We need a driverless carrier for heavy yards: shipyards, steel fabricators, precast plants. They move blocks of up to 100 t between outdoor stands, and today that takes a crane or a hired trailer with a crew. I want a satellite-guided AGV that drives under the load, lifts it off its stand, weighs it, carries it away and sets it down on the next stand. Plan on ten a year.

The stands exist, so take them as fixed: 3.5 m clear between the legs, with the load's underside at 1,100 mm. Load bases are up to 3.4 m long in the direction we drive in. The load must travel at least 40 mm clear of the stand. Its centre of gravity can be 150 mm off to one side, and nobody knows that beforehand. The weight should be right to 1 %. The yards are tight, so it has to go forwards and sideways and turn round inside a 6 m circle. With a full load, 0.2 m/s is plenty. The concrete is poor: one corner can stand 20 mm high or low. It works in rain and dust all year, eight hours between charges.

People walk around it. It has to see them and stop, anyone must be able to stop it from any corner, and if it does touch someone it must come to rest before the contact turns hard. Losing power must never drop the load or let the carrier roll. Customers will crane it empty onto a low loader, so keep it under 20 t. Tyres wear out, and they must be changeable on site without taking the wheels' undercarriage out.

The designer's answer:

**What 100 t puts on the ground**

I allow 17 t for the carrier, so 117 t stands on the ground. Four supports carry 287 kN each. One wheel per support would be badly overloaded, so each support gets two, at 143 kN a wheel. A polyurethane tread 500 mm across and 350 wide then bears 143,000 / (500 x 350) = 0.82 N/mm², about all that a 95 Shore A compound takes at walking pace. Larger wheels would ease that, but they push the deck up towards the load.

**Stacking it under 1,100 mm**

The deck's top is at 1,050 mm when down, which leaves 50 mm, 30 of it when driving in. Below it come the deck's beam grid, the girders (700 to 835 mm), the slewing rings (584 to 664) and the wheels.

The lift cylinders decide whether this fits. Beside the slewing rings they would stand at least 425 mm off the swivel axis, and 257 kN there bends the girder with 109 kN m. I put them on the swivel axes, hanging through the girder into the ring's bore. The payload then goes straight down to the wheels, and the cylinder's length costs no height.

**Turning loaded wheels**

Sideways travel and turning on the spot need every support to swivel. A separate steering drive would have to overcome the tyres' scrub, about 18 kN m a unit. The two wheels of a unit can do this themselves by turning at different speeds, so the swivel has no motor, only an encoder and stops at 120° each way.

Scrub sets the wheel torque: 143 kN x 0.7 friction x 88/355 x 0.25 m = 6.2 kN m. A 24 N m servo motor through 315:1 at 88 % gives 6.65 kN m, and twice that at peak. At 3,000 rpm the carrier does 0.25 m/s. Motor, reducer, brake and 180 kN wheel bearings are bought as one wheel drive.

Each pair of wheels rocks 3° either way on a 90 mm pin, so both carry the same load.

**Four supports on poor concrete**

A stiff frame on four supports shifts load at roughly 4.8 kN per mm, an estimate still to be tested. With 20 mm of error one unit would gain nearly 10 t, too much for its treads. Hydraulic suspension at each unit would cure that, but a sliding leg must fit above every wheel pair.

Instead the rear girder is a pendulum axle on a 70 mm pin of 42CrMo4, and the chassis stands on three points. It sways 1° each way, worth 26 mm at one unit. The rear cylinders stand on the axle, so the pin carries no payload, only chassis weight and traction. In a loaded emergency stop the rear wheels pull 176 kN, 0.77 m below the pin. Over bushes 0.6 m apart that is about 230 kN on each, or 65 MPa on bushes rated for 100.

**Lifting level and weighing everything**

Each cylinder lifts 245 kN of payload and 12 kN of deck. A 160 mm bore needs 128 bar, and the power pack holds 140. Rated lift is 120 mm at 4 mm/s, which takes 19 L/min. Screw jacks would also hold the load, but they cannot give way as the axle sways. Cylinders can, with a tandem equaliser between them, and 10 mm of stroke above the rated lift is kept for it.

A 50 t ring load cell sits on a spherical bearing on each rod, with a slide washer above, so a sagging deck does not load its edge. A flanged sleeve through each cell holds the deck down when a crane lifts the carrier. It stands 2 mm clear otherwise, so the cells weigh everything. Four 95 mm posts in 100 mm bushes take side loads.

The carrier weighs the load on its stand, moves under the centre of gravity, then lifts. At 100 t it must be within 35 mm sideways, at 60 t within about 550.

**Stopping near people**

Laser scanners look out from all four corners, two low and two high, and each corner has a stop button. Contact strips run in a rubber bumper round the body. The brakes pull 8 x 35 N m x 315 / 0.25 m = 353 kN, or 3 m/s². From 0.25 m/s that takes 10 mm, plus 37 mm for a reaction just under 0.15 s: 47 mm in all. The bumper crushes by 52, its corners by 51. Without power the brakes close and the lift valves shut.

**Making ten a year**

Ten a year pays for few tools. Chassis, deck and wheel frames are S355 plate, laser or flame cut and welded; the skins are S235. Bearing seats and bores are machined after welding, since welding pulls them out of true. The weldments are stress relieved first.

Rims repeat 160 times a year, enough for sand casting in ductile iron, with draft towards the mouth. Treads are poured onto them. Straight bumpers are extruded, and their corners moulded. Button boxes are printed in nylon powder, without a tool.

**Leads and hoses through moving joints**

The motor leads lie in a flat coil in each slewing ring's bore, which winds and unwinds over 240°. Hoses leave the cylinders through windows in the girders, on extensions that bring the fittings within a spanner's reach. Deck leads hang in loops for the stroke. The battery is lithium iron phosphate, 83 V and 960 Ah. Drives and controls stand behind doors in the right side, cooled by a filter fan.

**Assembly and wear**

The chassis is welded, machined and painted, then the axle is lowered in and pinned. Wheel units go in from below, battery and hydraulics from above, then the deck. After that the guide sleeves are pushed up over their posts and screwed tight where they stand.

Each wheel is two tyres, 175 mm wide. With the carrier jacked up and the unit turned, there are about 200 mm beyond the drum, so each tyre comes off in place. A single 350 mm tyre would not.

**Check against the brief**

- 100 t: the wheel bearings meet it, at up to 147 of 180 kN. With the load at its allowed offset the cylinders need 134 bar of 140, so hose and valve losses have to be worked out. The tread's maker has to confirm its load; the structure is to be tested.
- Stand: met. The carrier is 3,116 mm wide over its bumpers.
- 3.4 m bases: met, with 3.85 m of deck free. The antennas stand 185 mm above the deck at one end, so the other end goes in first.
- 40 mm clear: met on flat ground, with 70 mm. With one corner 20 mm low about 45 remain over the stand's legs, before tyres and frame give; that is to be tested.
- Centre of gravity 150 mm off: moving 115 of the 192 mm free beside the legs is enough. How to find it before the load leaves its stand, and how closely, has to be worked out.
- Weighing to 1 %: to be tested.
- 6 m circle: met, about 5.1 m over the low scanners. Sideways: met, at 90 of the swivel's 120°. The buyer has to say how wide loads are, as their corners must fit the circle too.
- 0.2 m/s: met, and held there, though the drives could do 0.25.
- 20 mm of ground error: met, 26, with the deck kept 20 mm up so that the rams can follow. That leaves 30 mm for driving in, and under 10 at the deck's corner over a high unit.
- Rain and dust: to be tested. For frost the battery needs a heater, as it must not be charged below 0 °C.
- Eight hours: to be tested. 80 kWh allows 8 kW on average at 80 % use; level driving at 0.2 m/s takes about 6 if rolling resistance is 2 %.
- Seeing people and stopping: scanners and corner buttons are fitted; detection is to be tested. The scanners listed have no safety rating; ISO 3691-4 asks for performance level d.
- Rest before hard contact: missed at two corners, where the low scanners' steel brackets stand up to 21 mm beyond the bumper. The scanners must go back by 76 mm, so that the brackets' front corners lie within the crushed bumper's radius of 158 - 51 = 107 mm, and the floor of their corner recesses must drop to the bumper's top. That hides from them a wedge along each wall, about 0.8 m wide at the far end of the long sides, and how to see into it has to be worked out. The four lifting eyes would stand out as far as the bumper does, so four M20 screws hold each, and the crew takes them off after craning and plugs the threads. The model shows them on, and nothing but the crew checks that they are off. It is also missed in sideways travel with a load: that spans legs 3.5 m apart, so it overhangs the bumper by at least 77 mm, even with the carrier 115 mm off centre, and touches first, and only the scanners guard there. Straight ahead, the ends of that overhang can strike someone who stands beside the carrier's path. Before it travels at all, such a load needs bumpers like the carrier's hung on its sides, round its corners and along its ends as far as these overhang, and plugged into the stop circuit, or the drives must refuse; that costs handwork on every trip. How they hang on steel and on concrete blocks has to be worked out. Turning on the spot at full wheel speed, the corners would move at 0.33 m/s and cover 49 mm before the brakes bite. Straight ahead at 0.25 m/s the sum would leave 4 mm on dry ground, and it would need a friction of 0.31, which wet concrete may not give. So the controller keeps every point of carrier and load to 0.2 m/s, by an outline entered with each load: 30 mm for the reaction and 10 for braking at a friction of 0.2 make 40, to be tested on dry ground and in the wet.
- Power loss: met by normally shut valves and spring brakes, whose 353 kN hold 117 t on slopes up to 30 %, tyre grip allowing.
- Under 20 t: 17 t estimated, to be weighed. Two of the four 10 t eyes could carry that; the fascia behind them and the hold-downs have to be worked out.
- Tyre change: met, 175 mm in about 200.

Weak spots: turning on dry concrete uses nearly all the rated torque, at a friction that has to be measured. The axle pin reaches an estimated 470 MPa in a loaded emergency stop; quenched and tempered it yields at 650, but its fatigue has to be worked out. A tall load may shade the antennas, so the carrier stops when it loses its position; reception has to be tested beside the tallest block. Battery and power pack come out only with the deck off.

The model that follows doesn't have four changes yet: scanners set back, scanners with a safety rating, bumpers for the load and a battery heater. I won't release it until all are in.

design.py (build123d, millimetres) builds the pieces and their assembly, and ends with product, the parts list, where each made piece names the folder of its shop programs. Its other words: bodies: what moves as one, the first standing still; joins: how the copies of a body hold; joints: a tree, each at 0 in the pose drawn; stops: copies that meet at the end of a range; loops: pins that close a linkage; couples: gears, screws, belts and cables; rolls: how it runs on the floor; cables: drawn only; order: each copy with the way it comes from, and how far; show: about six seconds of the product at work; along: threaded on before the wire is fixed; carries: the load of its use; yearly: how many are made in a year; spec: the ratings, loads, sizes and flows of such a product; drives: what moves each axis; tools: tool points with their payload. Part 1 of 5:

FILE: design.py
"""Heavy outdoor GPS AGV for 100 t: a lifting, weighing deck on a welded chassis with four differential wheel units."""
import math
from functools import cache

from build123d import *


# ---------------------------------------------------------------- deck
DECK_W, DECK_L, DECK_R = 3000, 4000, 100
DECK_TOP = 1050
MAT_T, DECK_T = 5, 25
DECK_UNDER = DECK_TOP - MAT_T - DECK_T
LIFT, RAM_RESERVE = 120, 10  # above the rated lift the rams keep room for the equaliser
STROKE = LIFT + RAM_RESERVE
PLATE_T = 25  # webs, ribs, flanges and bulkheads
RIB_H, RIB_L, WEB_L = 125, 2810, 3760  # beam grid
RIB_Z = DECK_UNDER - RIB_H
FLANGE_Z, FLANGE_W, CROSS_FLANGE_W = RIB_Z - PLATE_T, 480, 440
UNIT_X, UNIT_Y = 745, 1370  # swivel axes; the lift cylinders stand on them
GRID = 200  # webs and ribs lie this far to each side of a cylinder
WEBS_X = [s * (UNIT_X + d) for s in (1, -1) for d in (GRID, -GRID)] + [1350, 0, -1350]
RIBS_Y = [0, *(s * y for s in (1, -1) for y in (590, UNIT_Y - GRID, UNIT_Y + GRID))]
LAP_PLAY = 1  # across the slots where webs and ribs cross
FIT_UP = 0.3  # of a plate that is welded in between others; the fitter grinds a tight one to suit
DUCT_X, DUCT_Z, DUCT_DROP_Y = 715, 950, 930  # way of the deck's leads
PAD_W, PAD_T, CUP_PLAY, CUP_DEPTH = 2 * GRID - PLATE_T - FIT_UP, 60, 16, 8  # over each load cell
HOLD_D, HOLD_BORE, HOLD_L, HOLD_FLANGE_D, HOLD_FLANGE_T, HOLD_GAP, HOLD_PLAY = 32, 21, 132, 70, 14, 2, 18  # sleeve through each cell that holds the deck down
FASCIA_Z, FASCIA_T, FASCIA_RETURN = 860, 8, 160
GUARD_Z, GUARD_T, GUARD_GAP, GUARD_LAP = FASCIA_Z, 6, 6, 25  # inside the fascia: ISO 13857 lets a fingertip 20 into such a slot, short of the band's top edge
FASCIA_HOLE_D, FASCIA_HOLE_BACK, FASCIA_HOLE_Z = 25, 125, 957
TRIM_T = 2  # grilles and their black backing
END_TRIM_L, SIDE_TRIM_L, TRIM_H, TRIM_RIM = 2800, 2980, 145, 9
SLOT_N, SLOT_FIRST, SLOT_PITCH, SLOT_W, SLOT_SLANT = 20, 144, 53, 26, 16
SLOT_Z0, SLOT_Z1, SHORT_SLOT_Z0, LONG_SLOT_Z, LONG_SLOT_H = 895, 983, 909, 892, 14
MID_SLOT_X, MID_SLOT_W = 46, 42
SIDE_GRILLE_L, PANEL_GAP = 1000, 10
CHEVRON_N, CHEVRON_PITCH, CHEVRON_W, CHEVRON_H, CHEVRON_DEPTH = 15, 54, 24, 76, 32
GRILLE_HOLE_AT = (-127, -30)  # in the near grille of the right side, as wide as the fascia's holes
RING_Y, RING_Z, RING_OUT, RING_BAR, RING_W, RING_DROP = 1545, 943, 40, 28, 146, 158  # level with its doubler; upright, a ring stands 6 clear of the deck's edge
SADDLE_W, SADDLE_FOOT, SADDLE_MOUTH = 80, 100, 42
SADDLE_PLATE, SADDLE_SCREWS = (90, 148, 12), [(x, y) for x in (-22, 22) for y in (-54, 54)]  # the eyes come off after craning
ANTENNA_X, ANTENNA_Y, ANTENNA_D, ANTENNA_FOOT_D, ANTENNA_LEAD_Z = 685, -1925, 155, 115, 945
ANTENNA_THREAD, TNC = (15.875, 2.309), (11.1, 0.907)  # 5/8-11 UNC and 7/16-28 UNEF
ANTENNA_SOCKET, ANTENNA_PLUG_L, ANTENNA_LEAD_HOLE = (0, -45), 24, 12

# ---------------------------------------------------------------- body
HALF_W, HALF_L, CORNER_R, SKIN_T = 1480, 1980, 80, 6
SKIN_Z0, SKIN_Z1 = 140, 725
INNER_W, INNER_L = HALF_W - SKIN_T, HALF_L - SKIN_T
RECESS, RECESS_Z0, RECESS_Z1 = 215, 220, 617
PANEL_BACK, PANEL_HALF = (RECESS + SKIN_T) / math.sqrt(2), (RECESS - SKIN_T) / math.sqrt(2)
LEDGE_W, LEDGE_TOP = 75, SKIN_Z1 + SKIN_T
BAND_BACK, BAND_CUT, BAND_T = 55, 70, 5
BAND_TOP = GUARD_Z + LIFT + GUARD_LAP  # with the deck up it still stands above the guard
BAND_HALF = (BAND_CUT - BAND_T) / math.sqrt(2)
HATCH_W, HATCH_H, HATCH_R, HATCH_Z, HATCH_GAP, SIDE_HATCH_Y = 516, 336, 45, 402, 1.5, 1265
MAGNET_D, MAGNETS, HATCH_STUDS, STUD_L = 25, [(-170, 148), (170, 148)], [(-170, -148), (170, -148)], 20
DOOR_W, DOOR_H, DOOR_Z, DOOR_RIM = 810, 420, 435, 30
LEAF_T, LEAF_FRONT, LEAF_GAP, LIP_T = 5, 3, 3, 2
HINGE_D, HINGE_L, HINGE_PIN, HINGE_LIFT, HINGE_RING, HINGE_NIPPLE, HINGE_UP = 10, 50, 6, 18, 1, 0, (-130, 130)  # in the gap round the leaves
PIVOT_X, PIVOT_OUT = (DOOR_W - HINGE_D) / 2, HINGE_D / 2
LEAF_W, LEAF_H, LEAF_TAIL = PIVOT_X - LEAF_GAP / 2, DOOR_H - 2 * LEAF_GAP, HINGE_D / 2 - LEAF_GAP
DOORWAY_W, DOORWAY_H, DOOR_POST, GASKET_W, GASKET_T, GASKET_WALL = 352, 360, 40, 10, 4.3, 0.8  # behind each leaf
LOCK_X, LOCK_UP, LOCK_D, HANDLE_H = 40, 30, 20, 18
BUTTONS, BUTTON_D = [(597, 536 + 40 * k) for k in range(3)], 19
BOX_W, BOX_OPEN, BOX_DEEP, BOX_WALL, BOX_FLOOR, BOX_RIM, STOP_Z, BEACON_Z = 122, 96, 32, 3, 5, 4, 515, 325
BOX_SCREWS = [(x, y) for x in (-54, 54) for y in (-54, 54)]
PANEL_HOLE = 22.3  # IEC 60947-5-1 for 22 mm devices
GROMMET_Z, GROMMET_HOLE, LEAD_HOLE, LEAD_D, GRIP = 246, 14, 8, 5, 0.5  # GRIP: by so much a hole in rubber is smaller than its lead
BUMPER_Z, BUMPER_DEEP, BUMPER_H, BUMPER_NOSE, BUMPER_LEG = 165, 78, 44, 26, 155
BUMPER_RIBS, BUMPER_RIB_W, BUMPER_RIB_H = (20, 54), 4, 1.5  # along its flanks, so far from the wall
BUMPER_WALL, RAIL_W, RAIL_T, STRIP_W, STRIP_T, STRIP_OUT, STRIP_SHORT = 4, 25, 6, 14, 5, 68, 8  # inside the bumper
CHAMBER = (BUMPER_WALL + RAIL_T + 3, STRIP_OUT - 3)  # 52 of crush; loaded, the vehicle stops from 0.25 m/s in 47
CORNER_POCKET, CORNER_RIBS, CORNER_RIB_T = (5, STRIP_OUT - BUMPER_WALL), 5, 4  # 51 of crush with the ribs folded
END_BUMPER_L, SIDE_BUMPER_L = 2 * (HALF_W - BUMPER_LEG), 2 * (HALF_L - BUMPER_LEG)
RAIL_SHORT, LEAD_IN = 195, 145  # from a bumper's end to its rail and to its lead
END_RAIL_SCREWS = [(x, 0) for x in (-1080, -360, 360, 1080)]
SIDE_RAIL_SCREWS = [(x, 0) for x in (-1580, -900, -300, 300, 900, 1580)]
BRACKET_W, BRACKET_H, BRACKET_DEEP, BRACKET_T, BRACKET_NECK = 92, 115, 86, 4, 44
BRACKET_SCREWS, SCANNER_OUT, SCANNER_SCREWS = [(-32, 20), (32, 20)], 48, [(-20, 0), (20, 0)]
EAR_SLOT_L, SHELF_SLOT_L, SHELF_SLOTS = 14, 44, (-35, 35)
LOW_SCANNER_Z, HIGH_SCANNER_Z, SCANNER_PAD_T, SCANNER_PAD_OUT, SCANNER_LEAD = 190, 735, 22, 8, (-27, 56)
HOOD_PAD_W, HOOD_PAD_L, HOOD_PAD_T, HOOD_PAD_OUT = 88, 74, 5, 47  # on the upper hoods, which the deck comes down to
HOOD_LEAD = (0, BRACKET_H + HOOD_PAD_T / 2)

# ---------------------------------------------------------------- chassis
GIRDER_T, GIRDER_W, GIRDER_TOP_W, GIRDER_L, GIRDER_WEB_H, CELL = 25, 680, 570, 2800, 85, 260
GIRDER_UNDER = SKIN_Z1 - GIRDER_T
GIRDER_TOP = SKIN_Z1 + GIRDER_WEB_H + GIRDER_T
UNITS_X = [(UNIT_X, 0), (-UNIT_X, 0)]
DIAPHRAGMS_X = [s * x for s in (1, -1) for x in (UNIT_X - CELL, UNIT_X + CELL, GIRDER_L / 2 - 25)]
WEB_WINDOWS, WINDOW_H = [(380, 80), (UNIT_X, 200)], 45
TOP_WINDOW, HAND_HOLE_D = (920, 420), 120
BEAM_X, BEAM_W, BEAM_H, BEAM_WALL = 520, 200, 80, 10
BAY_Y, FLOOR_T = 740, 20
WEB_FACE = CELL + PLATE_T / 2
BEAM_L = UNIT_Y - WEB_FACE + BAY_Y + PLATE_T  # from the front girder to the rear bulkhead
FLOOR_TOP = SKIN_Z0 + FLOOR_T
SPINE_Z = 250
TRAY_Z, TRAY_W, TRAY_LIP, TRAY_T, CABLE_Z = 631, 272, 30, 3, 647
SHELF_W, SHELF_L, TIE_SLOT = INNER_W - GIRDER_L / 2, 830, (20, 5)
GUIDE_X, POST_D, POST_PLAY, POST_L, BUSH_D, BUSH_L = 1260, 100, 5, 240, 120, 50
SLEEVE_D, SLEEVE_L, SLEEVE_BORE, SLEEVE_FLANGE_D, SLEEVE_FLANGE_T, SLEEVE_FLOAT = 150, 110, 108, 270, 20, 6  # each sleeve finds its post within SLEEVE_FLOAT
POST_FLANGE_D, POST_FLANGE_T, POST_HUB_D, POST_HUB_L, POST_PILOT_D, WASHER_T = 190, 20, 120, 10, 60, 6
BORE_D, ROD_D, BARREL_D, CYLINDER_FLANGE_D, CYLINDER_FLANGE_T, BARREL_DROP = 160, 110, 200, 340, 35, 218
CYLINDER_SEAT_D, CYLINDER_SEAT_T, LOAD_CELL_D, LOAD_CELL_BORE, LOAD_CELL_H, LOAD_CELL_GLAND, ROD_CUP = 420, 23, 88, 36, 58, 64, 36
DOME_BORE, DOME_SEAT_D, DOME_H, DOME_R, DOME_CENTRE, SLIDE_T = 35, 90, 28, 49, 50, 2  # ISO 12240-3 thrust spherical bearing under each cell; a slide washer over it
CYLINDER_Z = GIRDER_TOP + CYLINDER_SEAT_T
ROD_TOP = DECK_UNDER - PAD_T + CUP_DEPTH - SLIDE_T - LOAD_CELL_H - DOME_H + ROD_CUP
HOLD_SINK = DECK_UNDER - (ROD_TOP - ROD_CUP + HOLD_L - HOLD_FLANGE_T - HOLD_GAP)  # depth of the sleeve's counterbore in the load pad
PORT_Z, PORT_OUT, PORTS_X, PORT_BLOCK_W, STROKE_LEAD_Y = SKIN_Z1 + GIRDER_WEB_H / 2, 150, (-20, 20), 70, 125
EXTENSION_L, EXTENSION_FLATS, EXTENSION_STUD, THREAD_RELIEF, SEAL_T = 145, 24, 13.5, (15.7, 3), 1.5  # each port is led out through the girder's web; relief to DIN 76

# ---------------------------------------------------------------- pendulum axle: the rear girder sways on a pin, so the chassis stands on three points
SWAY = 1  # degrees each way: 26 mm of height error at one unit
AXLE_PIN_D, AXLE_PIN_L, AXLE_PIN_PLAY, AXLE_PIN_FLAT, AXLE_PIN_THREAD = 70, 670, 0.08, 3, 30  # 290 MPa at rated traction, 470 in a loaded emergency stop
AXLE_BUSH_D, AXLE_BUSH_L, AXLE_FLANGE_D, AXLE_FLANGE_T, AXLE_END_PLAY = 85, 50, 105, 7.5, 0.5
BOSS_L, BOSS_T, BEARER_W, BEARER_T, BEARER_UP, BEARER_GAP = 240, 50, 220, 50, 65, 10
BEARER_Y = WEB_FACE + AXLE_END_PLAY + AXLE_FLANGE_T
CRADLE_Z, CRADLE_W, CRADLE_FLARE = 664, 560, (850, 960)
CRADLE_TOP = CRADLE_Z + PLATE_T
AXLE_STOP_L, AXLE_STOP_W, AXLE_STOP_T, AXLE_STOP_Y, AXLE_STOP_SCREWS = 140, 140, 20, -305, [(-105, 0), (-60, 0)]
AXLE_STOP_X = GIRDER_T / math.sin(math.radians(SWAY))  # its tip rises to the side ledge

# ---------------------------------------------------------------- wheel unit
WHEEL_D, WHEEL_W, WHEEL_OUT, TREAD_EDGE = 500, 350, 530, 3
TYRE_W = WHEEL_W / 2  # twin tyres: each comes off the drum in 175, and 199 are free beyond it
TREAD_COMPOUND = "cast polyurethane rubber, AU of ISO 1629, 95 Shore A"  # cured like any rubber; no other compound bears the wheel load
WHEEL_MID = WHEEL_OUT - WHEEL_W / 2
RIM_D, RIM_END_D, RIM_MOUTH_D, RIM_WAIST_D, RIM_FILLET = 457, 450, 405, 345, 10
WEB_T, WEB_STOCK, WEB_SEAT_D = 20, 3, 324
CAP_D, CAP_T = 396, 6
AXLE_Z, PIN_Z, ROCK = WHEEL_D / 2, 410, 3
SEAT_T, SPIGOT_H, SEAT_D, SEAT_UNDER = 40, 4, 620, 548
SLEW_Z, SLEW_H, SLEW_STEP, SLEW_BORE, SLEW_SPLIT = SEAT_UNDER + SEAT_T - SPIGOT_H, 80, 10, 400, 502
RING_SEAT_D, RING_SEAT_HOLE_D, SLEW_SINK, KEY_HOLE_D = 500, 384, 22, 25
INNER_SPIGOT_D, OUTER_SPIGOT_D = SLEW_BORE - 0.2, SLEW_SPLIT - 0.2
MODULE, SLEW_TEETH, PINION_TEETH, BACKLASH = 5, 128, 18, 0.4
ENCODER_X = UNIT_X - MODULE * (SLEW_TEETH + PINION_TEETH) / 2  # inboard of its unit
PINION_W, PINION_L, PINION_HUB_D, PINION_Z, PINION_PIN_Z, PINION_PIN_D, PINION_PIN_L = 18, 54, 30, 634, 43, 3, 24
ENCODER_PLATE_T, ENCODER_PLATE_SCREWS = 4, [(0, -64), (0, 64)]
SWIVEL, TAB_R, TAB_W, STOP_R, STOP_D = 120, 400, 80, 380, 90  # SWIVEL: each way from straight ahead
STOP_ANGLE = 180 - SWIVEL - math.degrees(math.asin((TAB_W + STOP_D) / 2 / STOP_R))
STOP_L = GIRDER_UNDER - SEAT_UNDER
LUG_X, LUG_T, LUG_R = 175, 60, 75
PIN_D, PIN_L, PIN_PLAY, ROCKER_BUSH_D, ROCKER_FLANGE_D, ROCKER_BUSH_FLANGE = 90, 480, 0.2, 100, 120, 4
PRESS, BUSH_PRESS = 0.09, 0.04  # bronze bushes in steel: turned ones, bought ones
ROCKER_BUSH_R, ROCKER_BUSH_BORE = (ROCKER_BUSH_D + PRESS) / 2, PIN_D + 0.1  # the bore closes to the pin's size when it is pressed in
CROSS_X, CROSS_T, CROSS_UP, CROSS_DOWN = 120, 50, 80, 290
FRAME_IN, FRAME_T, FRAME_HALF, FRAME_DOWN = 110, 50, 200, 145
FRAME_OUT = FRAME_IN + FRAME_T
FRAME_STOCK, FRAME_SEAT_UP = 5, FRAME_DOWN + 5  # milled off where the wheel drive's flange lies
FRAME_UP = PIN_Z - AXLE_Z + (SEAT_UNDER - PIN_Z - (FRAME_OUT + FRAME_STOCK) * math.sin(math.radians(ROCK))) / math.cos(math.radians(ROCK))  # meets the hinge seat
# The wheel drive, measured from the unit's middle: its spindle is screwed to the side plate, and its drum carries the wheel.
GEARING, MOTOR_TORQUE, MOTOR_PEAK, MOTOR_RPM, GEAR_YIELD = 315, 24, 48, 3000, 0.88
SPINDLE_D, SPINDLE_FLANGE_D, SPINDLE_FLANGE_T, DRUM_D, DRUM_FLANGE_D, DRUM_FLANGE_T = 230, 396, 25, 260, 320, 28
DRUM_SEAT, DRUM_END = WHEEL_MID - WEB_T, WHEEL_OUT - CAP_T
MOTOR_D, MOTOR_REAR_D, MOTOR_TAIL, MOTOR_NOSE, MOTOR_PLUGS = 190, 150, 8, 240, (20, 92, 76)
# Each motor has three single cores of 16 mm2 and one cable for brake and encoder. They run two by two, but for the flat coil in the slewing ring.
CORE_D, CORE_OFF, COIL_Z, COIL_PITCH, COIL_TURNS, COIL_IN, COIL_OUT = 10, 6.5, 596, 10.5, 1.75, 55, 165
CORE_SLOT, CLAMP_T, CLAMP_SCREWS = (66, 26), 17, [(-42, 0), (42, 0)]

# ---------------------------------------------------------------- middle bay
BATTERY_W, BATTERY_L, BATTERY_H, FOOT_T = 800, 1300, 450, 10
BATTERY_SCREWS = [(x, y) for x in (-300, 300) for y in (-678, 678)]
PACK_X, PACK_SCREWS = -900, [(x, y) for x in (-170, 170) for y in (-560, 560)]
MANIFOLD_X, MANIFOLD_W, MANIFOLD_L, MANIFOLD_H = -1300, 110, 300, 70
STATIONS, VALVE_ROW, GALLERY_Z, OUTLET_Z = (-50, 10, 70, 130), 25, 22, 50  # the last two serve the rear cylinders
VALVES = [(x, y) for y in STATIONS for x in (-VALVE_ROW, VALVE_ROW)]  # raising valves over the pressure gallery, lowering valves over the return
MANIFOLD_SCREWS = [(0, -125), (0, 40)]
SPOT_D, SPOT_DEEP, PORT_D, PORT_DEEP, OIL_WAY = 29, 0.5, 18, 14, 8  # ISO 9974-1 ports M18 x 1.5: a ring under the fitting's collar seals on the spot face
TEE_L, TEE_BRANCH_AT, TEE_BRANCH_L, FITTING_L = 62, 26, 36, 35
EQUALISER_AT, EQUALISER_W, EQUALISER_END = (MANIFOLD_X + MANIFOLD_W / 2 - SPOT_DEEP + TEE_BRANCH_AT, 450), 115, 275
EQUALISER_PORTS = [(0, y) for y in (175, 22, -22, -175)]  # for the stations in turn: the first and third push the rod one way, the others back
EQUALISER_SCREWS = [(x, y) for x in (-75, 75) for y in (-175, 175)]
CAVITY = [(0, -50.9), (6.5, -48.5), (6.5, -29), (8.2, -26), (9.25, -26), (9.25, -15), (10, -15), (10, -3.1), (11.5, -SPOT_DEEP), (SPOT_D / 2, -SPOT_DEEP), (SPOT_D / 2, 0), (0, 0)]  # M20 x 1.5
INLET_AT, INLET_D, FLAP_D, FLAP_OUT, INLET_SCREWS = (-590, 470), 76, 88, 30, [(x, y) for x in (-42, 42) for y in (-42, 42)]  # charging inlet in the left skin
WALL_X, WALL_T, ROOF_T, MOUNT_T, MOUNT_L, MOUNT_Z0, MOUNT_Z1, ENTRY_T, EAR_T = 880, 10, 3, 8, 1460, 232, 612, 6, 3
FAN_AT, FAN_W, FAN_CUT, FAN_FRAME_T, FAN_SCREWS = (1265, 336), 323, 292, 6, [(x, y) for x in (-154, 154) for y in (-130, 130)]
ROOF_W = HALF_W - LEDGE_W - WALL_X
ROOF_SCREWS = [(x, s * (BAY_Y + PLATE_T / 2)) for x in (930, 1350) for s in (-1, 1)]
MOUNT_SCREWS = [(x, y) for x in (-714, 714) for y in (250, 490)]
STRIP_X, STRIP_Z, TERMINAL_SIZE = 1240, 555, (320, 60, 60)
RAIL_Z, RAILS_X, DIN_L, DIN_SCREWS = 550, (-530, 530), 340, [(-160, 0), (160, 0)]
BOARD_W, BOARD_H, BOARD_AT, SPACER_L, SPACER_STUD = 170, 100, (595, 435), 10, 6
BOARD_TERMINALS = [(x, -43) for x in (-70, -49, -3, 25, 53)]  # facing down: supply, stop channels with their read-back, front brakes, rear brakes, valves
BOARD_HOLES = [(x, y) for x in (-80, -16, 80) for y in (-45, 45)]
# Gear on the mounting plate: width, height, depth, places. Each has an ear above and below, for one M5 screw. Drives and switchgear stand behind the doorways.
GEAR = {"Servo drive": (70, 190, 190, [(s * x, 495) for s in (-1, 1) for x in (315, 225, 135, 45)]),
        "Distribution block": (330, 50, 120, [(-530, 285), (530, 285)]),
        "Navigation computer": (140, 90, 100, [(-615, 415)]), "DC converter": (130, 90, 120, [(-445, 415)]),
        "Main fuse": (90, 100, 100, [(-265, 310)]), "Isolator": (100, 100, 100, [(-95, 310)]),
        "Contactor": (90, 100, 100, [(95, 310), (265, 310), (425, 415)])}
# Gear on the two rails: width, depth, place along them.
MODULES = {"GNSS receiver": (90, 90, -655), "Router": (50, 90, -583), "Weighing amplifier": (60, 90, -526), "Control fuse": (30, 70, -479), "Precharge relay": (45, 90, -440),
           "Fuse block": (50, 70, -390), "Safety controller": (90, 110, 426), "PLC": (200, 80, 578)}
# Ways through each bulkhead: diameter, place across the bulkhead, lane on the tray.
SIGNALS = ("strip", "scanner", "beacon", "stop", "antenna", "swivel", "stroke", "load")
LANES = {**{("motor", k): (CORE_D, 925 + 40 * k, 812 + 24 * k) for k in range(4)}, **{("hood", k): (LEAD_D, 1086, 916.5) for k in range(2)},
         **{(name, k): (LEAD_D if i < 5 else 6, 1098 + 19 * (2 * i + k), 923 + 6.5 * (2 * i + k)) for i, name in enumerate(SIGNALS) for k in range(2)}}
# Ways through the cabinet's back wall, at its top and at its foot: diameter, place along it.
MAIN_D, WALL_LANES_Z, POWER_LANES_Z = 20, 692, 190  # MAIN_D: 120 mm2
WALL_LANES = {"battery key": (6, 465), "battery data": (8, 490), **{f"valve {k}": (6, 510 + 19 * k) for k in range(len(VALVES))}, "equaliser": (6, 662)}
POWER_LANES = {"front minus": (MAIN_D, -395), "first plus": (MAIN_D, -282), "second plus": (MAIN_D, -248), "rear minus": (MAIN_D, 395), "pump plus": (12, 335), "pump minus": (12, 430)}
HOSE_D, HOSE_WINDOW_X, HOSE_WINDOW_W = 16, -1215, 190
TOOLING_D = 9  # holes by which plates are clamped for milling and hung for painting
RELIEF_W, RELIEF_DEPTH = 4, 0.4  # DIN 509, at ground shoulders
CUT = Mode.SUBTRACT
CENTRE = [(0, 0)]


def circle(d, n, start=0):
    """n places on a bolt circle."""
    return [(d / 2 * math.cos(math.radians(start + 360 * k / n)), d / 2 * math.sin(math.radians(start + 360 * k / n))) for k in range(n)]


def around(centres, pattern):
    """A pattern of places, repeated at each centre."""
    return [(x + u, y + v) for x, y in centres for u, v in pattern]


RING_CIRCLE, KEY_HOLE_ANGLE = 444, 25
RING_SCREWS, SEAT_SCREWS, CYLINDER_SCREWS = circle(RING_CIRCLE, 24, 7.5), circle(570, 24, 7.5), circle(300, 8, 22.5)
SLEEVE_SCREWS, POST_SCREWS, ENCODER_SCREWS = circle(220, 4, 45), circle(150, 6, 30), circle(48, 3)
WHEEL_SCREWS, CAP_SCREWS = circle(292, 12, 15), circle(200, 4, 45)
REDUCER_SCREWS = [at for angle in (-45, -30, -15, 15, 30, 45) for at in circle(360, 2, angle)]
GUIDES, ENCODERS = ([(x, 0), (-x, 0)] for x in (GUIDE_X, ENCODER_X))
SEAT_SLOTS, GIRDER_SLOTS = circle(2 * COIL_IN, 2, -90), around(UNITS_X, circle(2 * COIL_OUT, 2))
QUAD = [(x, y) for x in (-CORE_OFF, CORE_OFF) for y in (-CORE_OFF, CORE_OFF)]
RAILS = [(x, RAIL_Z) for x in RAILS_X]
GEAR_SCREWS = [(x, y + s * (h / 2 + 10)) for w, h, d, places in GEAR.values() for x, y in places for s in (-1, 1)]
TERMINAL_SCREWS = [(STRIP_X, STRIP_Z + s * (TERMINAL_SIZE[1] / 2 + 10)) for s in (-1, 1)]
FOOT_SCREWS = BATTERY_SCREWS + around([(PACK_X, 0)], PACK_SCREWS) + around([EQUALISER_AT], EQUALISER_SCREWS)


# ================================================================ features, added to the part that is being built
def rod(d, z0, z1, at=CENTRE, mode=Mode.ADD):
    with Locations(*[(x, y, (z0 + z1) / 2) for x, y in at]):
        Cylinder(d / 2, abs(z1 - z0), mode=mode)


def hole(d, z0, z1, at=CENTRE):
    rod(d, z0, z1, at, CUT)


def block(w, h, z0, z1, at=CENTRE, r=0, mode=Mode.ADD):
    with BuildSketch(Plane.XY.offset(min(z0, z1))) as face:
        with Locations(*at):
            RectangleRounded(w, h, r) if r else Rectangle(w, h)
    extrude(face.sketch, abs(z1 - z0), mode=mode)


def window(w, h, z0, z1, at=CENTRE, r=0):
    block(w, h, z0, z1, at, r, CUT)


def slot(length, w, z0, z1, at=CENTRE):
    """With round ends, along X."""
    with BuildSketch(Plane.XY.offset(min(z0, z1))) as face:
        with Locations(*at):
            SlotOverall(length, w)
    extrude(face.sketch, abs(z1 - z0), mode=CUT)


def cross_rod(d, start, way, length, mode=Mode.ADD):
    add(Solid.make_cylinder(d / 2, length, Plane(start, z_dir=way)), mode=mode)


def cross_hole(d, start, way, length):
    cross_rod(d, start, way, length, CUT)


def spin(profile, mode=Mode.ADD):
    """Revolves an outline of (radius, z) about Z."""
    with BuildSketch(Plane.XZ) as section:
        Polygon(*profile, align=None)
    revolve(section.sketch, Axis.Z, mode=mode)


def grinding_relief(r, shoulder, way):
    spin([(r - RELIEF_DEPTH, shoulder), (r + 1, shoulder), (r + 1, shoulder + way * RELIEF_W), (r - RELIEF_DEPTH, shoulder + way * RELIEF_W)], CUT)


def fold(outer, t, r, plane, way, length):
    """Sheet bent with inside radius r along the mould line of its outer face, drawn in plane and extruded along way."""
    points = [Vector(p) for p in outer]
    legs = [(b - a).normalized() for a, b in zip(points, points[1:])]
    normals = [leg.rotate(Axis.Z, math.copysign(90, legs[0].cross(legs[1]).Z)) for leg in legs]
    inner = [p + (a + b) * (t / (1 + a.dot(b))) for p, a, b in zip(points, normals[:1] + normals, normals + normals[-1:])]
    with BuildSketch(plane) as section:
        with BuildLine():
            FilletPolyline(*points, radius=r + t)
            FilletPolyline(*inner, radius=r)
            Line(points[0], inner[0])
            Line(points[-1], inner[-1])
        make_face()
    extrude(section.sketch, length, dir=way)


def fold_upright(outer, t, r, y0, y1):
    fold(outer, t, r, Plane.XZ.offset(-y0), (0, 1, 0), y1 - y0)


def chamfer_wall(half, lap):
    """Mould line of a corner wall with a 45 degree flange behind each neighbour."""
    return [(-half - lap, -lap), (-half, 0), (half, 0), (half + lap, -lap)]


def polar(r, angle):
    return Vector(r * math.cos(angle), r * math.sin(angle))


def gear_outline(teeth):
    """Involute spur gear of 20 degrees, a tooth on +X."""
    pitch = MODULE * teeth / 2
    base, root, tip = pitch * math.cos(math.radians(20)), pitch - 1.25 * MODULE, pitch + MODULE

    def half(r):
        angle = math.acos(min(base / r, 1))
        return (math.pi * MODULE - BACKLASH) / (4 * pitch) + math.tan(math.radians(20)) - math.radians(20) - math.tan(angle) + angle

    foot = max(base, root)
    radii = [foot, pitch, tip] if teeth > 60 else [foot + (tip - foot) * (k / 6) ** 1.5 for k in range(7)]
    with BuildSketch() as outline:
        with BuildLine():
            for k in range(teeth):
                at, step = 2 * math.pi * k / teeth, 2 * math.pi / teeth
                for side in (-1, 1):
                    (ThreePointArc if teeth > 60 else Spline)(*[polar(r, at + side * half(r)) for r in radii])
                    if foot > root:
                        Line(polar(root, at + side * half(foot)), polar(foot, at + side * half(foot)))
                ThreePointArc(polar(tip, at - half(tip)), polar(tip, at), polar(tip, at + half(tip)))
                ThreePointArc(polar(root, at + half(foot)), polar(root, at + step / 2), polar(root, at + step - half(foot)))
        make_face()
        if foot > root:
            fillet(outline.vertices().filter_by(lambda v: math.hypot(v.X, v.Y) < root + 0.01), 0.48 * MODULE)
    return outline.sketch


def bumper_outline(ribs=()):
    """The bumper's section: x out from the wall, y up."""
    with BuildSketch() as outline:
        Polygon((0, -BUMPER_H / 2), (BUMPER_DEEP, -BUMPER_NOSE / 2), (BUMPER_DEEP, BUMPER_NOSE / 2), (0, BUMPER_H / 2), align=None)
        fillet(outline.vertices().group_by(Axis.X)[-1], 9)
        for x in ribs:
            with Locations((x, 0)):
                Rectangle(BUMPER_RIB_W, BUMPER_H - (BUMPER_H - BUMPER_NOSE) * x / BUMPER_DEEP + 2 * BUMPER_RIB_H)
    return outline.sketch


# ================================================================ chassis: S355 plate, welded
def girder_bottom(length):
    block(length, GIRDER_W, 0, GIRDER_T)
    hole(BARREL_D + 40, 0, GIRDER_T, UNITS_X)
    window(*CORE_SLOT[::-1], 0, GIRDER_T, GIRDER_SLOTS, 6)
    hole(SLEEVE_D + 2 * SLEEVE_FLOAT, 0, GIRDER_T, GUIDES)
    hole(64, 0, GIRDER_T, ENCODERS)
    hole(20, 0, GIRDER_T, around(GUIDES, SLEEVE_SCREWS))  # M20
    hole(8, 0, GIRDER_T, around(ENCODERS, ENCODER_PLATE_SCREWS))  # M8
    hole(5, 0, GIRDER_T, around(GIRDER_SLOTS, [(y, x) for x, y in CLAMP_SCREWS]))  # M5


@cache
def make_girder_bottom():
    with BuildPart() as plate:
        girder_bottom(2 * INNER_W)
    return plate.part


def girder_top():
    block(GIRDER_L, GIRDER_TOP_W, 0, GIRDER_T, r=20)
    hole(2 * PORT_OUT + 20, 0, GIRDER_T, UNITS_X)
    hole(POST_FLANGE_D + 10, 0, GIRDER_T, GUIDES)


@cache
def make_girder_top():
    with BuildPart() as plate:
        girder_top()
        window(*TOP_WINDOW, 0, GIRDER_T, r=80)
    return plate.part


@cache
def make_girder_web():
    with BuildPart() as web:
        block(GIRDER_L - 20, GIRDER_WEB_H, 0, PLATE_T)
        for x, w in WEB_WINDOWS:
            window(w, WINDOW_H, 0, PLATE_T, [(x, 0), (-x, 0)], 15)
    return web.part


def bearer_notches():
    window(BEARER_W + 2 * BEARER_GAP, GIRDER_W / 2, 0, GIRDER_T, [(0, s * (WEB_FACE + GIRDER_W / 4)) for s in (-1, 1)], BEARER_GAP)


@cache
def make_axle_bottom():
    with BuildPart() as plate:
        girder_bottom(GIRDER_L)
        bearer_notches()
        hole(13, 0, GIRDER_T)  # takes the tip of the pin's lock screw
        hole(17.5, 0, GIRDER_T, [(s * (AXLE_STOP_X + x), AXLE_STOP_Y) for s in (-1, 1) for x, y in AXLE_STOP_SCREWS])
    return plate.part


@cache
def make_axle_top():
    """It closes the box at the pin, where the axle is bent and twisted most."""
    with BuildPart() as plate:
        girder_top()
        bearer_notches()
        hole(HAND_HOLE_D, 0, GIRDER_T, CENTRE + ENCODERS)  # over the pin's lock screw and the encoders
    return plate.part


@cache
def make_axle_web():
    """From the boss to one end of the axle."""
    start, end = BOSS_L / 2, GIRDER_L / 2 - 10
    with BuildPart() as web:
        block(end - start, GIRDER_WEB_H, 0, PLATE_T, [((start + end) / 2, 0)])
        for x, w in WEB_WINDOWS:
            window(w, WINDOW_H, 0, PLATE_T, [(x, 0)], 15)
    return web.part


@cache
def make_axle_boss():
    """Butt welded into the web, and to both flanges."""
    with BuildPart() as boss:
        block(BOSS_L, GIRDER_WEB_H, 0, BOSS_T)
        hole(AXLE_PIN_D, 0, BOSS_T)
        hole(TOOLING_D, 0, BOSS_T, [(x, y) for x in (-85, 85) for y in (-20, 20)])
    return boss.part


@cache
def make_axle_bearer():
    down = PORT_Z - CRADLE_TOP
    with BuildPart() as bearer:
        block(BEARER_W, BEARER_UP + down, 0, BEARER_T, [(0, (BEARER_UP - down) / 2)])
        fillet(bearer.edges().filter_by(Axis.Z).group_by(Axis.Y)[-1], 40)
        hole(AXLE_BUSH_D, 0, BEARER_T)
        hole(TOOLING_D, 0, BEARER_T, [(x, y) for x in (-75, 75) for y in (-30, 30)])
    return bearer.part


AXLE_PIN_R = (AXLE_PIN_D - AXLE_PIN_PLAY) / 2


@cache
def make_axle_pin():
    """A screw through its middle, where it is bent least, stands in the axle's bottom plate and locks it."""
    end = AXLE_PIN_L / 2
    with BuildPart() as pin:
        spin([(0, -end), (AXLE_PIN_R - 2, -end), (AXLE_PIN_R, 4 - end), (AXLE_PIN_R, end - 4), (AXLE_PIN_R - 2, end), (0, end)])
        window(AXLE_PIN_D, 2 * AXLE_PIN_FLAT, -16, 16, [(0, AXLE_PIN_D / 2)])
        cross_hole(13, (0, AXLE_PIN_D / 2, 0), (0, -1, 0), AXLE_PIN_D - AXLE_PIN_THREAD)
        cross_hole(12, (0, AXLE_PIN_D / 2, 0), (0, -1, 0), AXLE_PIN_D)  # M12
    return pin.part


@cache
def make_axle_stop():
    """Screwed under each end of the axle once that is in."""
    with BuildPart() as stop:
        block(AXLE_STOP_L, AXLE_STOP_W, 0, AXLE_STOP_T, [(-AXLE_STOP_L / 2, 0)], 5)
        hole(16, 0, AXLE_STOP_T, AXLE_STOP_SCREWS)  # M16
    return stop.part


@cache
def make_cradle():
    """It lies on the rear spine, carries the axle's bearers, and takes their side loads to the bulkhead under the long beams."""
    wide, (flare, neck) = BEAM_X + BEAM_W / 2, CRADLE_FLARE
    half = [(wide, BAY_Y + PLATE_T), (wide, flare), (CRADLE_W / 2, neck), (CRADLE_W / 2, INNER_L)]
    with BuildPart() as cradle:
        with BuildSketch() as face:
            Polygon(*half, *[(-x, y) for x, y in reversed(half)], align=None)
            fillet(face.vertices().filter_by_position(Axis.Y, neck - 1, neck + 1), 100)
        extrude(amount=PLATE_T)
    return cradle.part


@cache
def make_diaphragm():
    with BuildPart() as plate:
        block(2 * CELL - PLATE_T, GIRDER_WEB_H, 0, PLATE_T)
    return plate.part


@cache
def make_ring_seat():
    """Faced after welding; its spigot centres the slewing ring."""
    with BuildPart() as seat:
        rod(RING_SEAT_D, 0, SEAT_T - SPIGOT_H)
        rod(INNER_SPIGOT_D, 0, SEAT_T)
        hole(RING_SEAT_HOLE_D, 0, SEAT_T)
        hole(20, 0, SEAT_T, RING_SCREWS)  # M20
    return seat.part


@cache
def make_cylinder_seat():
    with BuildPart() as seat:
        with BuildSketch() as face:
            Circle(CYLINDER_SEAT_D / 2)
            Circle(BARREL_D / 2 + 0.5, mode=CUT)
            RectangleRounded(PORT_BLOCK_W + 6, PORT_OUT + 10, 10, align=(Align.CENTER, Align.MIN), mode=CUT)  # passes the cylinder's valve block
        extrude(amount=PLATE_T)
        hole(CYLINDER_FLANGE_D + 1, CYLINDER_SEAT_T, PLATE_T)
        hole(20, 0, CYLINDER_SEAT_T, CYLINDER_SCREWS)  # M20
        hole(TOOLING_D, 0, PLATE_T, circle(384, 4, 45))
    return seat.part


@cache
def make_stop_post():
    with BuildPart() as post:
        rod(STOP_D, 0, STOP_L)
    return post.part


@cache
def make_long_beam():
    with BuildPart() as beam:
        block(BEAM_W, BEAM_H, 0, BEAM_L, r=2 * BEAM_WALL)
        window(BEAM_W - 2 * BEAM_WALL, BEAM_H - 2 * BEAM_WALL, 0, BEAM_L, r=BEAM_WALL)
        cross_hole(10, (0, -BEAM_H / 2, BEAM_L / 2), (0, 1, 0), BEAM_WALL)  # vent
    return beam.part


@cache
def make_beam_cap():
    with BuildPart() as cap:
        block(BEAM_W - BEAM_WALL, BEAM_H - BEAM_WALL, 0, BEAM_WALL, r=1.5 * BEAM_WALL)
    return cap.part


@cache
def make_bulkhead():
    first, last = LANES["motor", 0][1], LANES["load", 1][1]
    with BuildPart() as plate:
        block(2 * INNER_W, SKIN_Z1 - SKIN_Z0, 0, PLATE_T, [(0, (SKIN_Z0 + SKIN_Z1) / 2)])
        window(last - first + 36, 30, 0, PLATE_T, [((first + last) / 2, CABLE_Z)], 6)
        window(HOSE_WINDOW_W, 26, 0, PLATE_T, [(HOSE_WINDOW_X, CABLE_Z)], 10)
        window(FAN_CUT, FAN_CUT, 0, PLATE_T, [FAN_AT], 10)
        hole(5, 0, PLATE_T, TERMINAL_SCREWS + around([FAN_AT], FAN_SCREWS))  # M5
        for x, y in ROOF_SCREWS[::2]:
            cross_hole(6, (x, SKIN_Z1, PLATE_T / 2), (0, -1, 0), 18)  # M6
    return plate.part


def spine(top):
    start, notch = BAY_Y + PLATE_T, BAY_Y + PLATE_T + TRAY_W + 2
    with BuildPart() as plate:
        with BuildSketch():
            Polygon((start, SKIN_Z0 + 40), (INNER_L, SPINE_Z), (INNER_L, top), (notch, top), (notch, TRAY_Z), (start, TRAY_Z), align=None)
        extrude(amount=PLATE_T)
    return plate.part


@cache
def make_spine():
    return spine(GIRDER_UNDER)


@cache
def make_rear_spine():
    return spine(CRADLE_Z)


@cache
def make_floor():
    with BuildPart() as plate:
        block(2 * INNER_W, 2 * BAY_Y, 0, FLOOR_T)
        hole(12, 0, FLOOR_T, FOOT_SCREWS)  # M12
        hole(10, 0, FLOOR_T, around([(MANIFOLD_X, 0)], MANIFOLD_SCREWS))  # M10
        hole(20, 0, FLOOR_T, [(x, y) for x in (-520, 640) for y in (-600, 600)])  # drains
    return plate.part


@cache
def make_cable_tray():
    with BuildPart() as tray:
        fold([(0, 0), (-TRAY_W, 0), (-TRAY_W, TRAY_LIP)], TRAY_T, TRAY_T, Plane.YZ.offset(-GIRDER_L / 2), (1, 0, 0), GIRDER_L)
        window(*TIE_SLOT[::-1], 0, TRAY_T, [(x, y) for x in range(-1300, 1301, 200) for y in (-40, -140, -240)])  # for cable ties; they also drain it
    return tray.part


@cache
def make_lead_shelf():
    """Along the side wall: the leads from a corner are tied to it."""
    with BuildPart() as shelf:
        block(SHELF_W, SHELF_L, 0, TRAY_T)
        window(*TIE_SLOT[::-1], 0, TRAY_T, [(x, y) for x in (-28, 28) for y in range(-375, 376, 150)])
    return shelf.part


def ways_of(lanes, side=0):
    """Diameter and place of the ways in a list of lanes, or of those on one side of the middle."""
    return [(d, y) for d, y in lanes.values() if y * side >= 0]


WALL_ENTRIES = [(ways_of(WALL_LANES), WALL_LANES_Z), (ways_of(POWER_LANES, -1), POWER_LANES_Z), (ways_of(POWER_LANES, 1), POWER_LANES_Z)]


@cache
def make_cabinet_wall():
    with BuildPart() as wall:
        block(2 * BAY_Y, SKIN_Z1 - FLOOR_TOP, -WALL_T, 0, [(0, (FLOOR_TOP + SKIN_Z1) / 2)])
        for ways, z in WALL_ENTRIES:
            first, last = min(y for d, y in ways), max(y for d, y in ways)
            window(last - first + 32, 28, -WALL_T, 0, [((first + last) / 2, z)], 10)
        hole(8, -WALL_T, 0, MOUNT_SCREWS)  # M8
    return wall.part


@cache
def make_cabinet_roof():
    """Bedded in sealant, which also fills the gap to the ledge."""
    with BuildPart() as roof:
        block(ROOF_W + WALL_T - 1, 2 * (BAY_Y + PLATE_T), 0, ROOF_T, [(WALL_X + (ROOF_W - WALL_T - 1) / 2, 0)], 5)
        hole(6.6, 0, ROOF_T, ROOF_SCREWS)
    return roof.part


@cache
def make_mounting_plate():
    with BuildPart() as plate:
        block(MOUNT_L, MOUNT_Z1 - MOUNT_Z0, 0, MOUNT_T, [(0, (MOUNT_Z0 + MOUNT_Z1) / 2)], 10)
        hole(9, 0, MOUNT_T, MOUNT_SCREWS)
        hole(5, 0, MOUNT_T, GEAR_SCREWS + around(RAILS, DIN_SCREWS))  # M5
        hole(3, 0, MOUNT_T, around([BOARD_AT], BOARD_HOLES))  # M3
    return plate.part


def entry_plate(ways):
    """Rubber sheet that grips each cable, given by its diameter and place, in a hole of its own."""
    first, last = min(x for d, x, y in ways), max(x for d, x, y in ways)
    with BuildPart() as plate:
        block(last - first + 60, 56, 0, ENTRY_T, [((first + last) / 2, 0)], 8)
        for d, x, y in ways:
            hole(d - GRIP, 0, ENTRY_T, [(x, y)])
    return plate.part


@cache
def make_bulkhead_entry():
    return entry_plate(sorted({(d, x + u, v) for (name, k), (d, x, lane) in LANES.items() for u, v in (QUAD if name == "motor" else CENTRE)}))


@cache
def make_wall_entry():
    return entry_plate([(d, y, 0) for d, y in ways_of(WALL_LANES)])


@cache
def make_power_entry():
    return entry_plate([(d, y, 0) for d, y in ways_of(POWER_LANES)])


# ================================================================ body: walls are drawn with y up from the floor and their outer face on z = 0
def skin_openings(hatch_x, rail_screws, bumper_l):
    window(HATCH_W, HATCH_H, -SKIN_T, 0, [(-hatch_x, HATCH_Z), (hatch_x, HATCH_Z)], HATCH_R)
    slot(12, 6.6, -SKIN_T, 0, around([(0, BUMPER_Z)], rail_screws))
    hole(LEAD_HOLE, -SKIN_T, 0, [(bumper_l / 2 - LEAD_IN, BUMPER_Z)])


@cache
def make_end_skin():
    """Its upper and lower arms are rolled round the corners, above and below the recesses."""
    with BuildPart() as skin:
        fold_upright([(-HALF_W, -RECESS), (-HALF_W, 0), (HALF_W, 0), (HALF_W, -RECESS)], SKIN_T, CORNER_R - SKIN_T, SKIN_Z0, SKIN_Z1)
        window(2 * RECESS, RECESS_Z1 - RECESS_Z0, -RECESS, 0, [(s * HALF_W, (RECESS_Z0 + RECESS_Z1) / 2) for s in (-1, 1)])
        skin_openings(UNIT_X, END_RAIL_SCREWS, END_BUMPER_L)
    return skin.part


def side_skin(right):
    with BuildPart() as skin:
        block(2 * (HALF_L - RECESS), SKIN_Z1 - SKIN_Z0, -SKIN_T, 0, [(0, (SKIN_Z0 + SKIN_Z1) / 2)])
        window(DOOR_W, DOOR_H, -SKIN_T, 0, [(0, DOOR_Z)])
        skin_openings(SIDE_HATCH_Y, SIDE_RAIL_SCREWS, SIDE_BUMPER_L)
        if right:
            hole(BUTTON_D + 0.3, -SKIN_T, 0, BUTTONS)
        else:
            hole(INLET_D + 1, -SKIN_T, 0, [INLET_AT])
            hole(5, -SKIN_T, 0, around([INLET_AT], INLET_SCREWS))  # M5
    return skin.part


@cache
def make_right_skin():
    return side_skin(True)


@cache
def make_left_skin():
    """With doors to the hydraulics and the charging inlet."""
    return side_skin(False)


@cache
def make_corner_panel():
    boxes = [(0, STOP_Z), (0, BEACON_Z)]
    with BuildPart() as panel:
        fold_upright(chamfer_wall(PANEL_HALF, 30), SKIN_T, 8, SKIN_Z0, SKIN_Z1)
        window(BOX_OPEN + 2 * BOX_WALL + 1, BOX_OPEN + 2 * BOX_WALL + 1, -SKIN_T, 0, boxes, 6)
        hole(4, -SKIN_T, 0, around(boxes, BOX_SCREWS))  # M4
        hole(GROMMET_HOLE, -SKIN_T, 0, [(0, GROMMET_Z)])
    return panel.part


@cache
def make_corner_shelf():
    """Floor and ceiling of a recess; +X points out along the diagonal."""
    with BuildPart() as shelf:
        with BuildSketch() as face:
            Polygon((0, -PANEL_HALF + 6), (6, -PANEL_HALF + 6), (PANEL_HALF, 0), (6, PANEL_HALF - 6), (0, PANEL_HALF - 6), align=None)
            fillet(face.vertices().sort_by(Axis.X)[-1], CORNER_R - SKIN_T + 0.5)
        extrude(amount=SKIN_T)
    return shelf.part


@cache
def make_end_ledge():
    inside, cut = HALF_W - LEDGE_W, BAND_CUT
    with BuildPart() as ledge:
        with BuildSketch() as face:
            Polygon((-HALF_W, 0), (HALF_W, 0), (HALF_W, RECESS), (inside, RECESS), (inside, LEDGE_W + cut), (inside - cut, LEDGE_W),
                    (cut - inside, LEDGE_W), (-inside, LEDGE_W + cut), (-inside, RECESS), (-HALF_W, RECESS), align=None)
            fillet(face.vertices().group_by(Axis.Y)[0], CORNER_R)
        extrude(amount=SKIN_T)
    return ledge.part

@cache
def make_side_ledge():
    with BuildPart() as ledge:
        block(LEDGE_W, 2 * (HALF_L - RECESS), 0, SKIN_T)
    return ledge.part


def band_wall(half):
    with BuildPart() as wall:
        block(2 * (half - BAND_BACK - BAND_CUT), BAND_TOP - LEDGE_TOP, -BAND_T, 0, [(0, (BAND_TOP + LEDGE_TOP) / 2)])
    return wall.part


@cache
def make_end_band():
    return band_wall(HALF_W)


@cache
def make_side_band():
    return band_wall(HALF_L)


def band_corner(scanner):
    with BuildPart() as corner:
        fold_upright(chamfer_wall(BAND_HALF, 24), BAND_T, BAND_T, LEDGE_TOP, BAND_TOP)
        if scanner:
            hole(5, -BAND_T, 0, around([(0, HIGH_SCANNER_Z)], BRACKET_SCREWS))  # M5
            hole(LEAD_HOLE, -BAND_T, 0, around([(0, HIGH_SCANNER_Z)], [SCANNER_LEAD, HOOD_LEAD]))
    return corner.part


@cache
def make_band_corner():
    return band_corner(False)


@cache
def make_tapped_band_corner():
    return band_corner(True)


@cache
def make_hatch_frame():
    """Behind the skin."""
    with BuildPart() as frame:
        block(HATCH_W + 44, HATCH_H + 44, 0, SKIN_T, r=HATCH_R + 22)
        window(HATCH_W - 80, HATCH_H - 80, 0, SKIN_T, r=20)
        hole(MAGNET_D + 0.2, 0, SKIN_T, MAGNETS)
        hole(10, 0, SKIN_T, HATCH_STUDS)
    return frame.part


@cache
def make_hatch_cover():
    """Two studs on its back are nutted behind the frame, within a spanner's reach from under the skirt; two magnets keep its top in.
    With the nuts off, a push on the studs tips it out of its opening."""
    with BuildPart() as cover:
        block(HATCH_W - 2 * HATCH_GAP, HATCH_H - 2 * HATCH_GAP, 0, SKIN_T, r=HATCH_R - HATCH_GAP)
    return cover.part


@cache
def make_door_frame():
    with BuildPart() as frame:
        block(DOOR_W + 2 * DOOR_RIM, DOOR_H + 2 * DOOR_RIM, 0, SKIN_T, r=4)
        window(DOOR_W, DOOR_H, 0, SKIN_T)
        window(4, HINGE_L, 0, SKIN_T, [(s * DOOR_W / 2, y + HINGE_L / 2) for s in (-1, 1) for y in HINGE_UP])  # clears the hinges' upper halves
    return frame.part


DOORWAYS = [(s * (DOOR_POST + DOORWAY_W) / 2, 0) for s in (-1, 1)]


@cache
def make_door_rebate():
    """Behind the skin: it carries the gaskets, and the lock's cam turns in behind its middle post."""
    with BuildPart() as rebate:
        block(DOOR_W + 2 * DOOR_RIM, DOOR_H + 2 * DOOR_RIM, 0, SKIN_T, r=4)
        window(DOORWAY_W, DOORWAY_H, 0, SKIN_T, DOORWAYS, 15)
    return rebate.part


def leaf(lock):
    """Its hinge axis is Y. The lock leaf lies turned half round, so its -Y is up."""
    front, up = LEAF_FRONT - PIVOT_OUT, -1 if lock else 1
    touch = math.sqrt((HINGE_D / 2) ** 2 - front ** 2)
    with BuildPart() as plate:
        block(LEAF_W + LEAF_TAIL, LEAF_H, front - LEAF_T, front, [((LEAF_W - LEAF_TAIL) / 2, 0)], 3)
        window(2 * touch, HINGE_L / 2 + 3, front - LEAF_T, front, [(0, up * (y + HINGE_L / 4)) for y in HINGE_UP])
        window(2 * touch + 3, HINGE_L, front - LEAF_T, front, [(0, up * (y + 1 - HINGE_L / 2)) for y in HINGE_UP])
        if lock:
            hole(LOCK_D + 0.3, front - LEAF_T, front, [(PIVOT_X - LOCK_X, -LOCK_UP)])
    return plate.part


@cache
def make_plain_leaf():
    return leaf(False)


@cache
def make_lock_leaf():
    return leaf(True)


@cache
def make_door_lip():
    """On the lock leaf; it holds the other leaf shut."""
    with BuildPart() as lip:
        block(36, LEAF_H - 10, 0, LIP_T, r=2)
    return lip.part


@cache
def make_button_box():
    tub = BOX_OPEN + 2 * BOX_WALL
    with BuildPart() as box:
        block(BOX_W, BOX_W, 0, BOX_RIM, r=5)
        block(tub, tub, -BOX_DEEP - BOX_FLOOR, 0, r=6)
        window(BOX_OPEN, BOX_OPEN, -BOX_DEEP, BOX_RIM, r=3)
        hole(PANEL_HOLE, -BOX_DEEP - BOX_FLOOR, 0)
        hole(4.5, 0, BOX_RIM, BOX_SCREWS)
    return box.part


@cache
def make_scanner_bracket():
    """Shelf, back and hood in one; z points away from the vehicle."""
    with BuildPart() as bracket:
        fold([(0, BRACKET_DEEP), (0, 0), (BRACKET_H, 0), (BRACKET_H, BRACKET_DEEP)], BRACKET_T, BRACKET_T, Plane.YZ.offset(-BRACKET_W / 2), (1, 0, 0), BRACKET_W)
        fillet(bracket.edges().filter_by(Axis.Y).group_by(Axis.Z)[-1], 6)
        window(BRACKET_W - BRACKET_NECK, 52, 0, BRACKET_T, [(s * BRACKET_W / 2, 64) for s in (-1, 1)], 4)
        with BuildSketch():
            with Locations(*around(BRACKET_SCREWS, [(0, (EAR_SLOT_L - 5.5) / 2)])):
                SlotOverall(EAR_SLOT_L, 5.5, rotation=90)
        extrude(amount=BRACKET_T, mode=CUT)
        with BuildSketch(Plane.XZ):
            with Locations(*[(x, SCANNER_OUT) for x in SHELF_SLOTS]):
                SlotOverall(SHELF_SLOT_L, 5.5, rotation=90)
        extrude(amount=-BRACKET_T, mode=CUT)
        for x, y in SCANNER_SCREWS:
            cross_hole(3.4, (x, 0, SCANNER_OUT), (0, 1, 0), BRACKET_T)
    return bracket.part


@cache
def make_scanner_pad():
    """Gives the round corner a flat face, on x = 0."""
    with BuildPart() as pad:
        with BuildSketch():
            Rectangle(20, BRACKET_W - 8, align=(Align.MAX, Align.CENTER))
            with Locations((-SCANNER_PAD_OUT - CORNER_R, 0)):
                Circle(CORNER_R, mode=CUT)
            with Locations((-SCANNER_PAD_OUT - 20, 0)):
                Rectangle(20, BRACKET_W, mode=CUT)
        extrude(amount=SCANNER_PAD_T)
        for y, up in BRACKET_SCREWS:
            cross_hole(5, (0, y, SCANNER_PAD_T / 2), (-1, 0, 0), 20)  # M5
    return pad.part


def bumper_chambers():
    """Rail slot, crush chamber and the pocket of the contact strip."""
    with BuildSketch() as chambers:
        with Locations((BUMPER_WALL + RAIL_T / 2, 0)):
            Rectangle(RAIL_T, RAIL_W + 0.6)
        Polygon((CHAMBER[0], -16), (CHAMBER[1], -10), (CHAMBER[1], 10), (CHAMBER[0], 16), align=None)
        with Locations((STRIP_OUT + STRIP_T / 2, 0)):
            Rectangle(STRIP_T, STRIP_W + 0.4)
    return chambers.sketch


def bumper(length, screws):
    """Extruded along Z."""
    with BuildPart() as profile:
        extrude(bumper_outline(BUMPER_RIBS), length / 2, both=True)
        extrude(bumper_chambers(), length / 2, both=True, mode=CUT)
        for z, y in screws:
            cross_hole(7, (0, 0, z), (1, 0, 0), CHAMBER[0] + 1)
        cross_hole(LEAD_HOLE, (0, 0, LEAD_IN - length / 2), (1, 0, 0), STRIP_OUT + 2)
    return profile.part


@cache
def make_end_bumper():
    return bumper(END_BUMPER_L, END_RAIL_SCREWS)


@cache
def make_side_bumper():
    return bumper(SIDE_BUMPER_L, SIDE_RAIL_SCREWS)
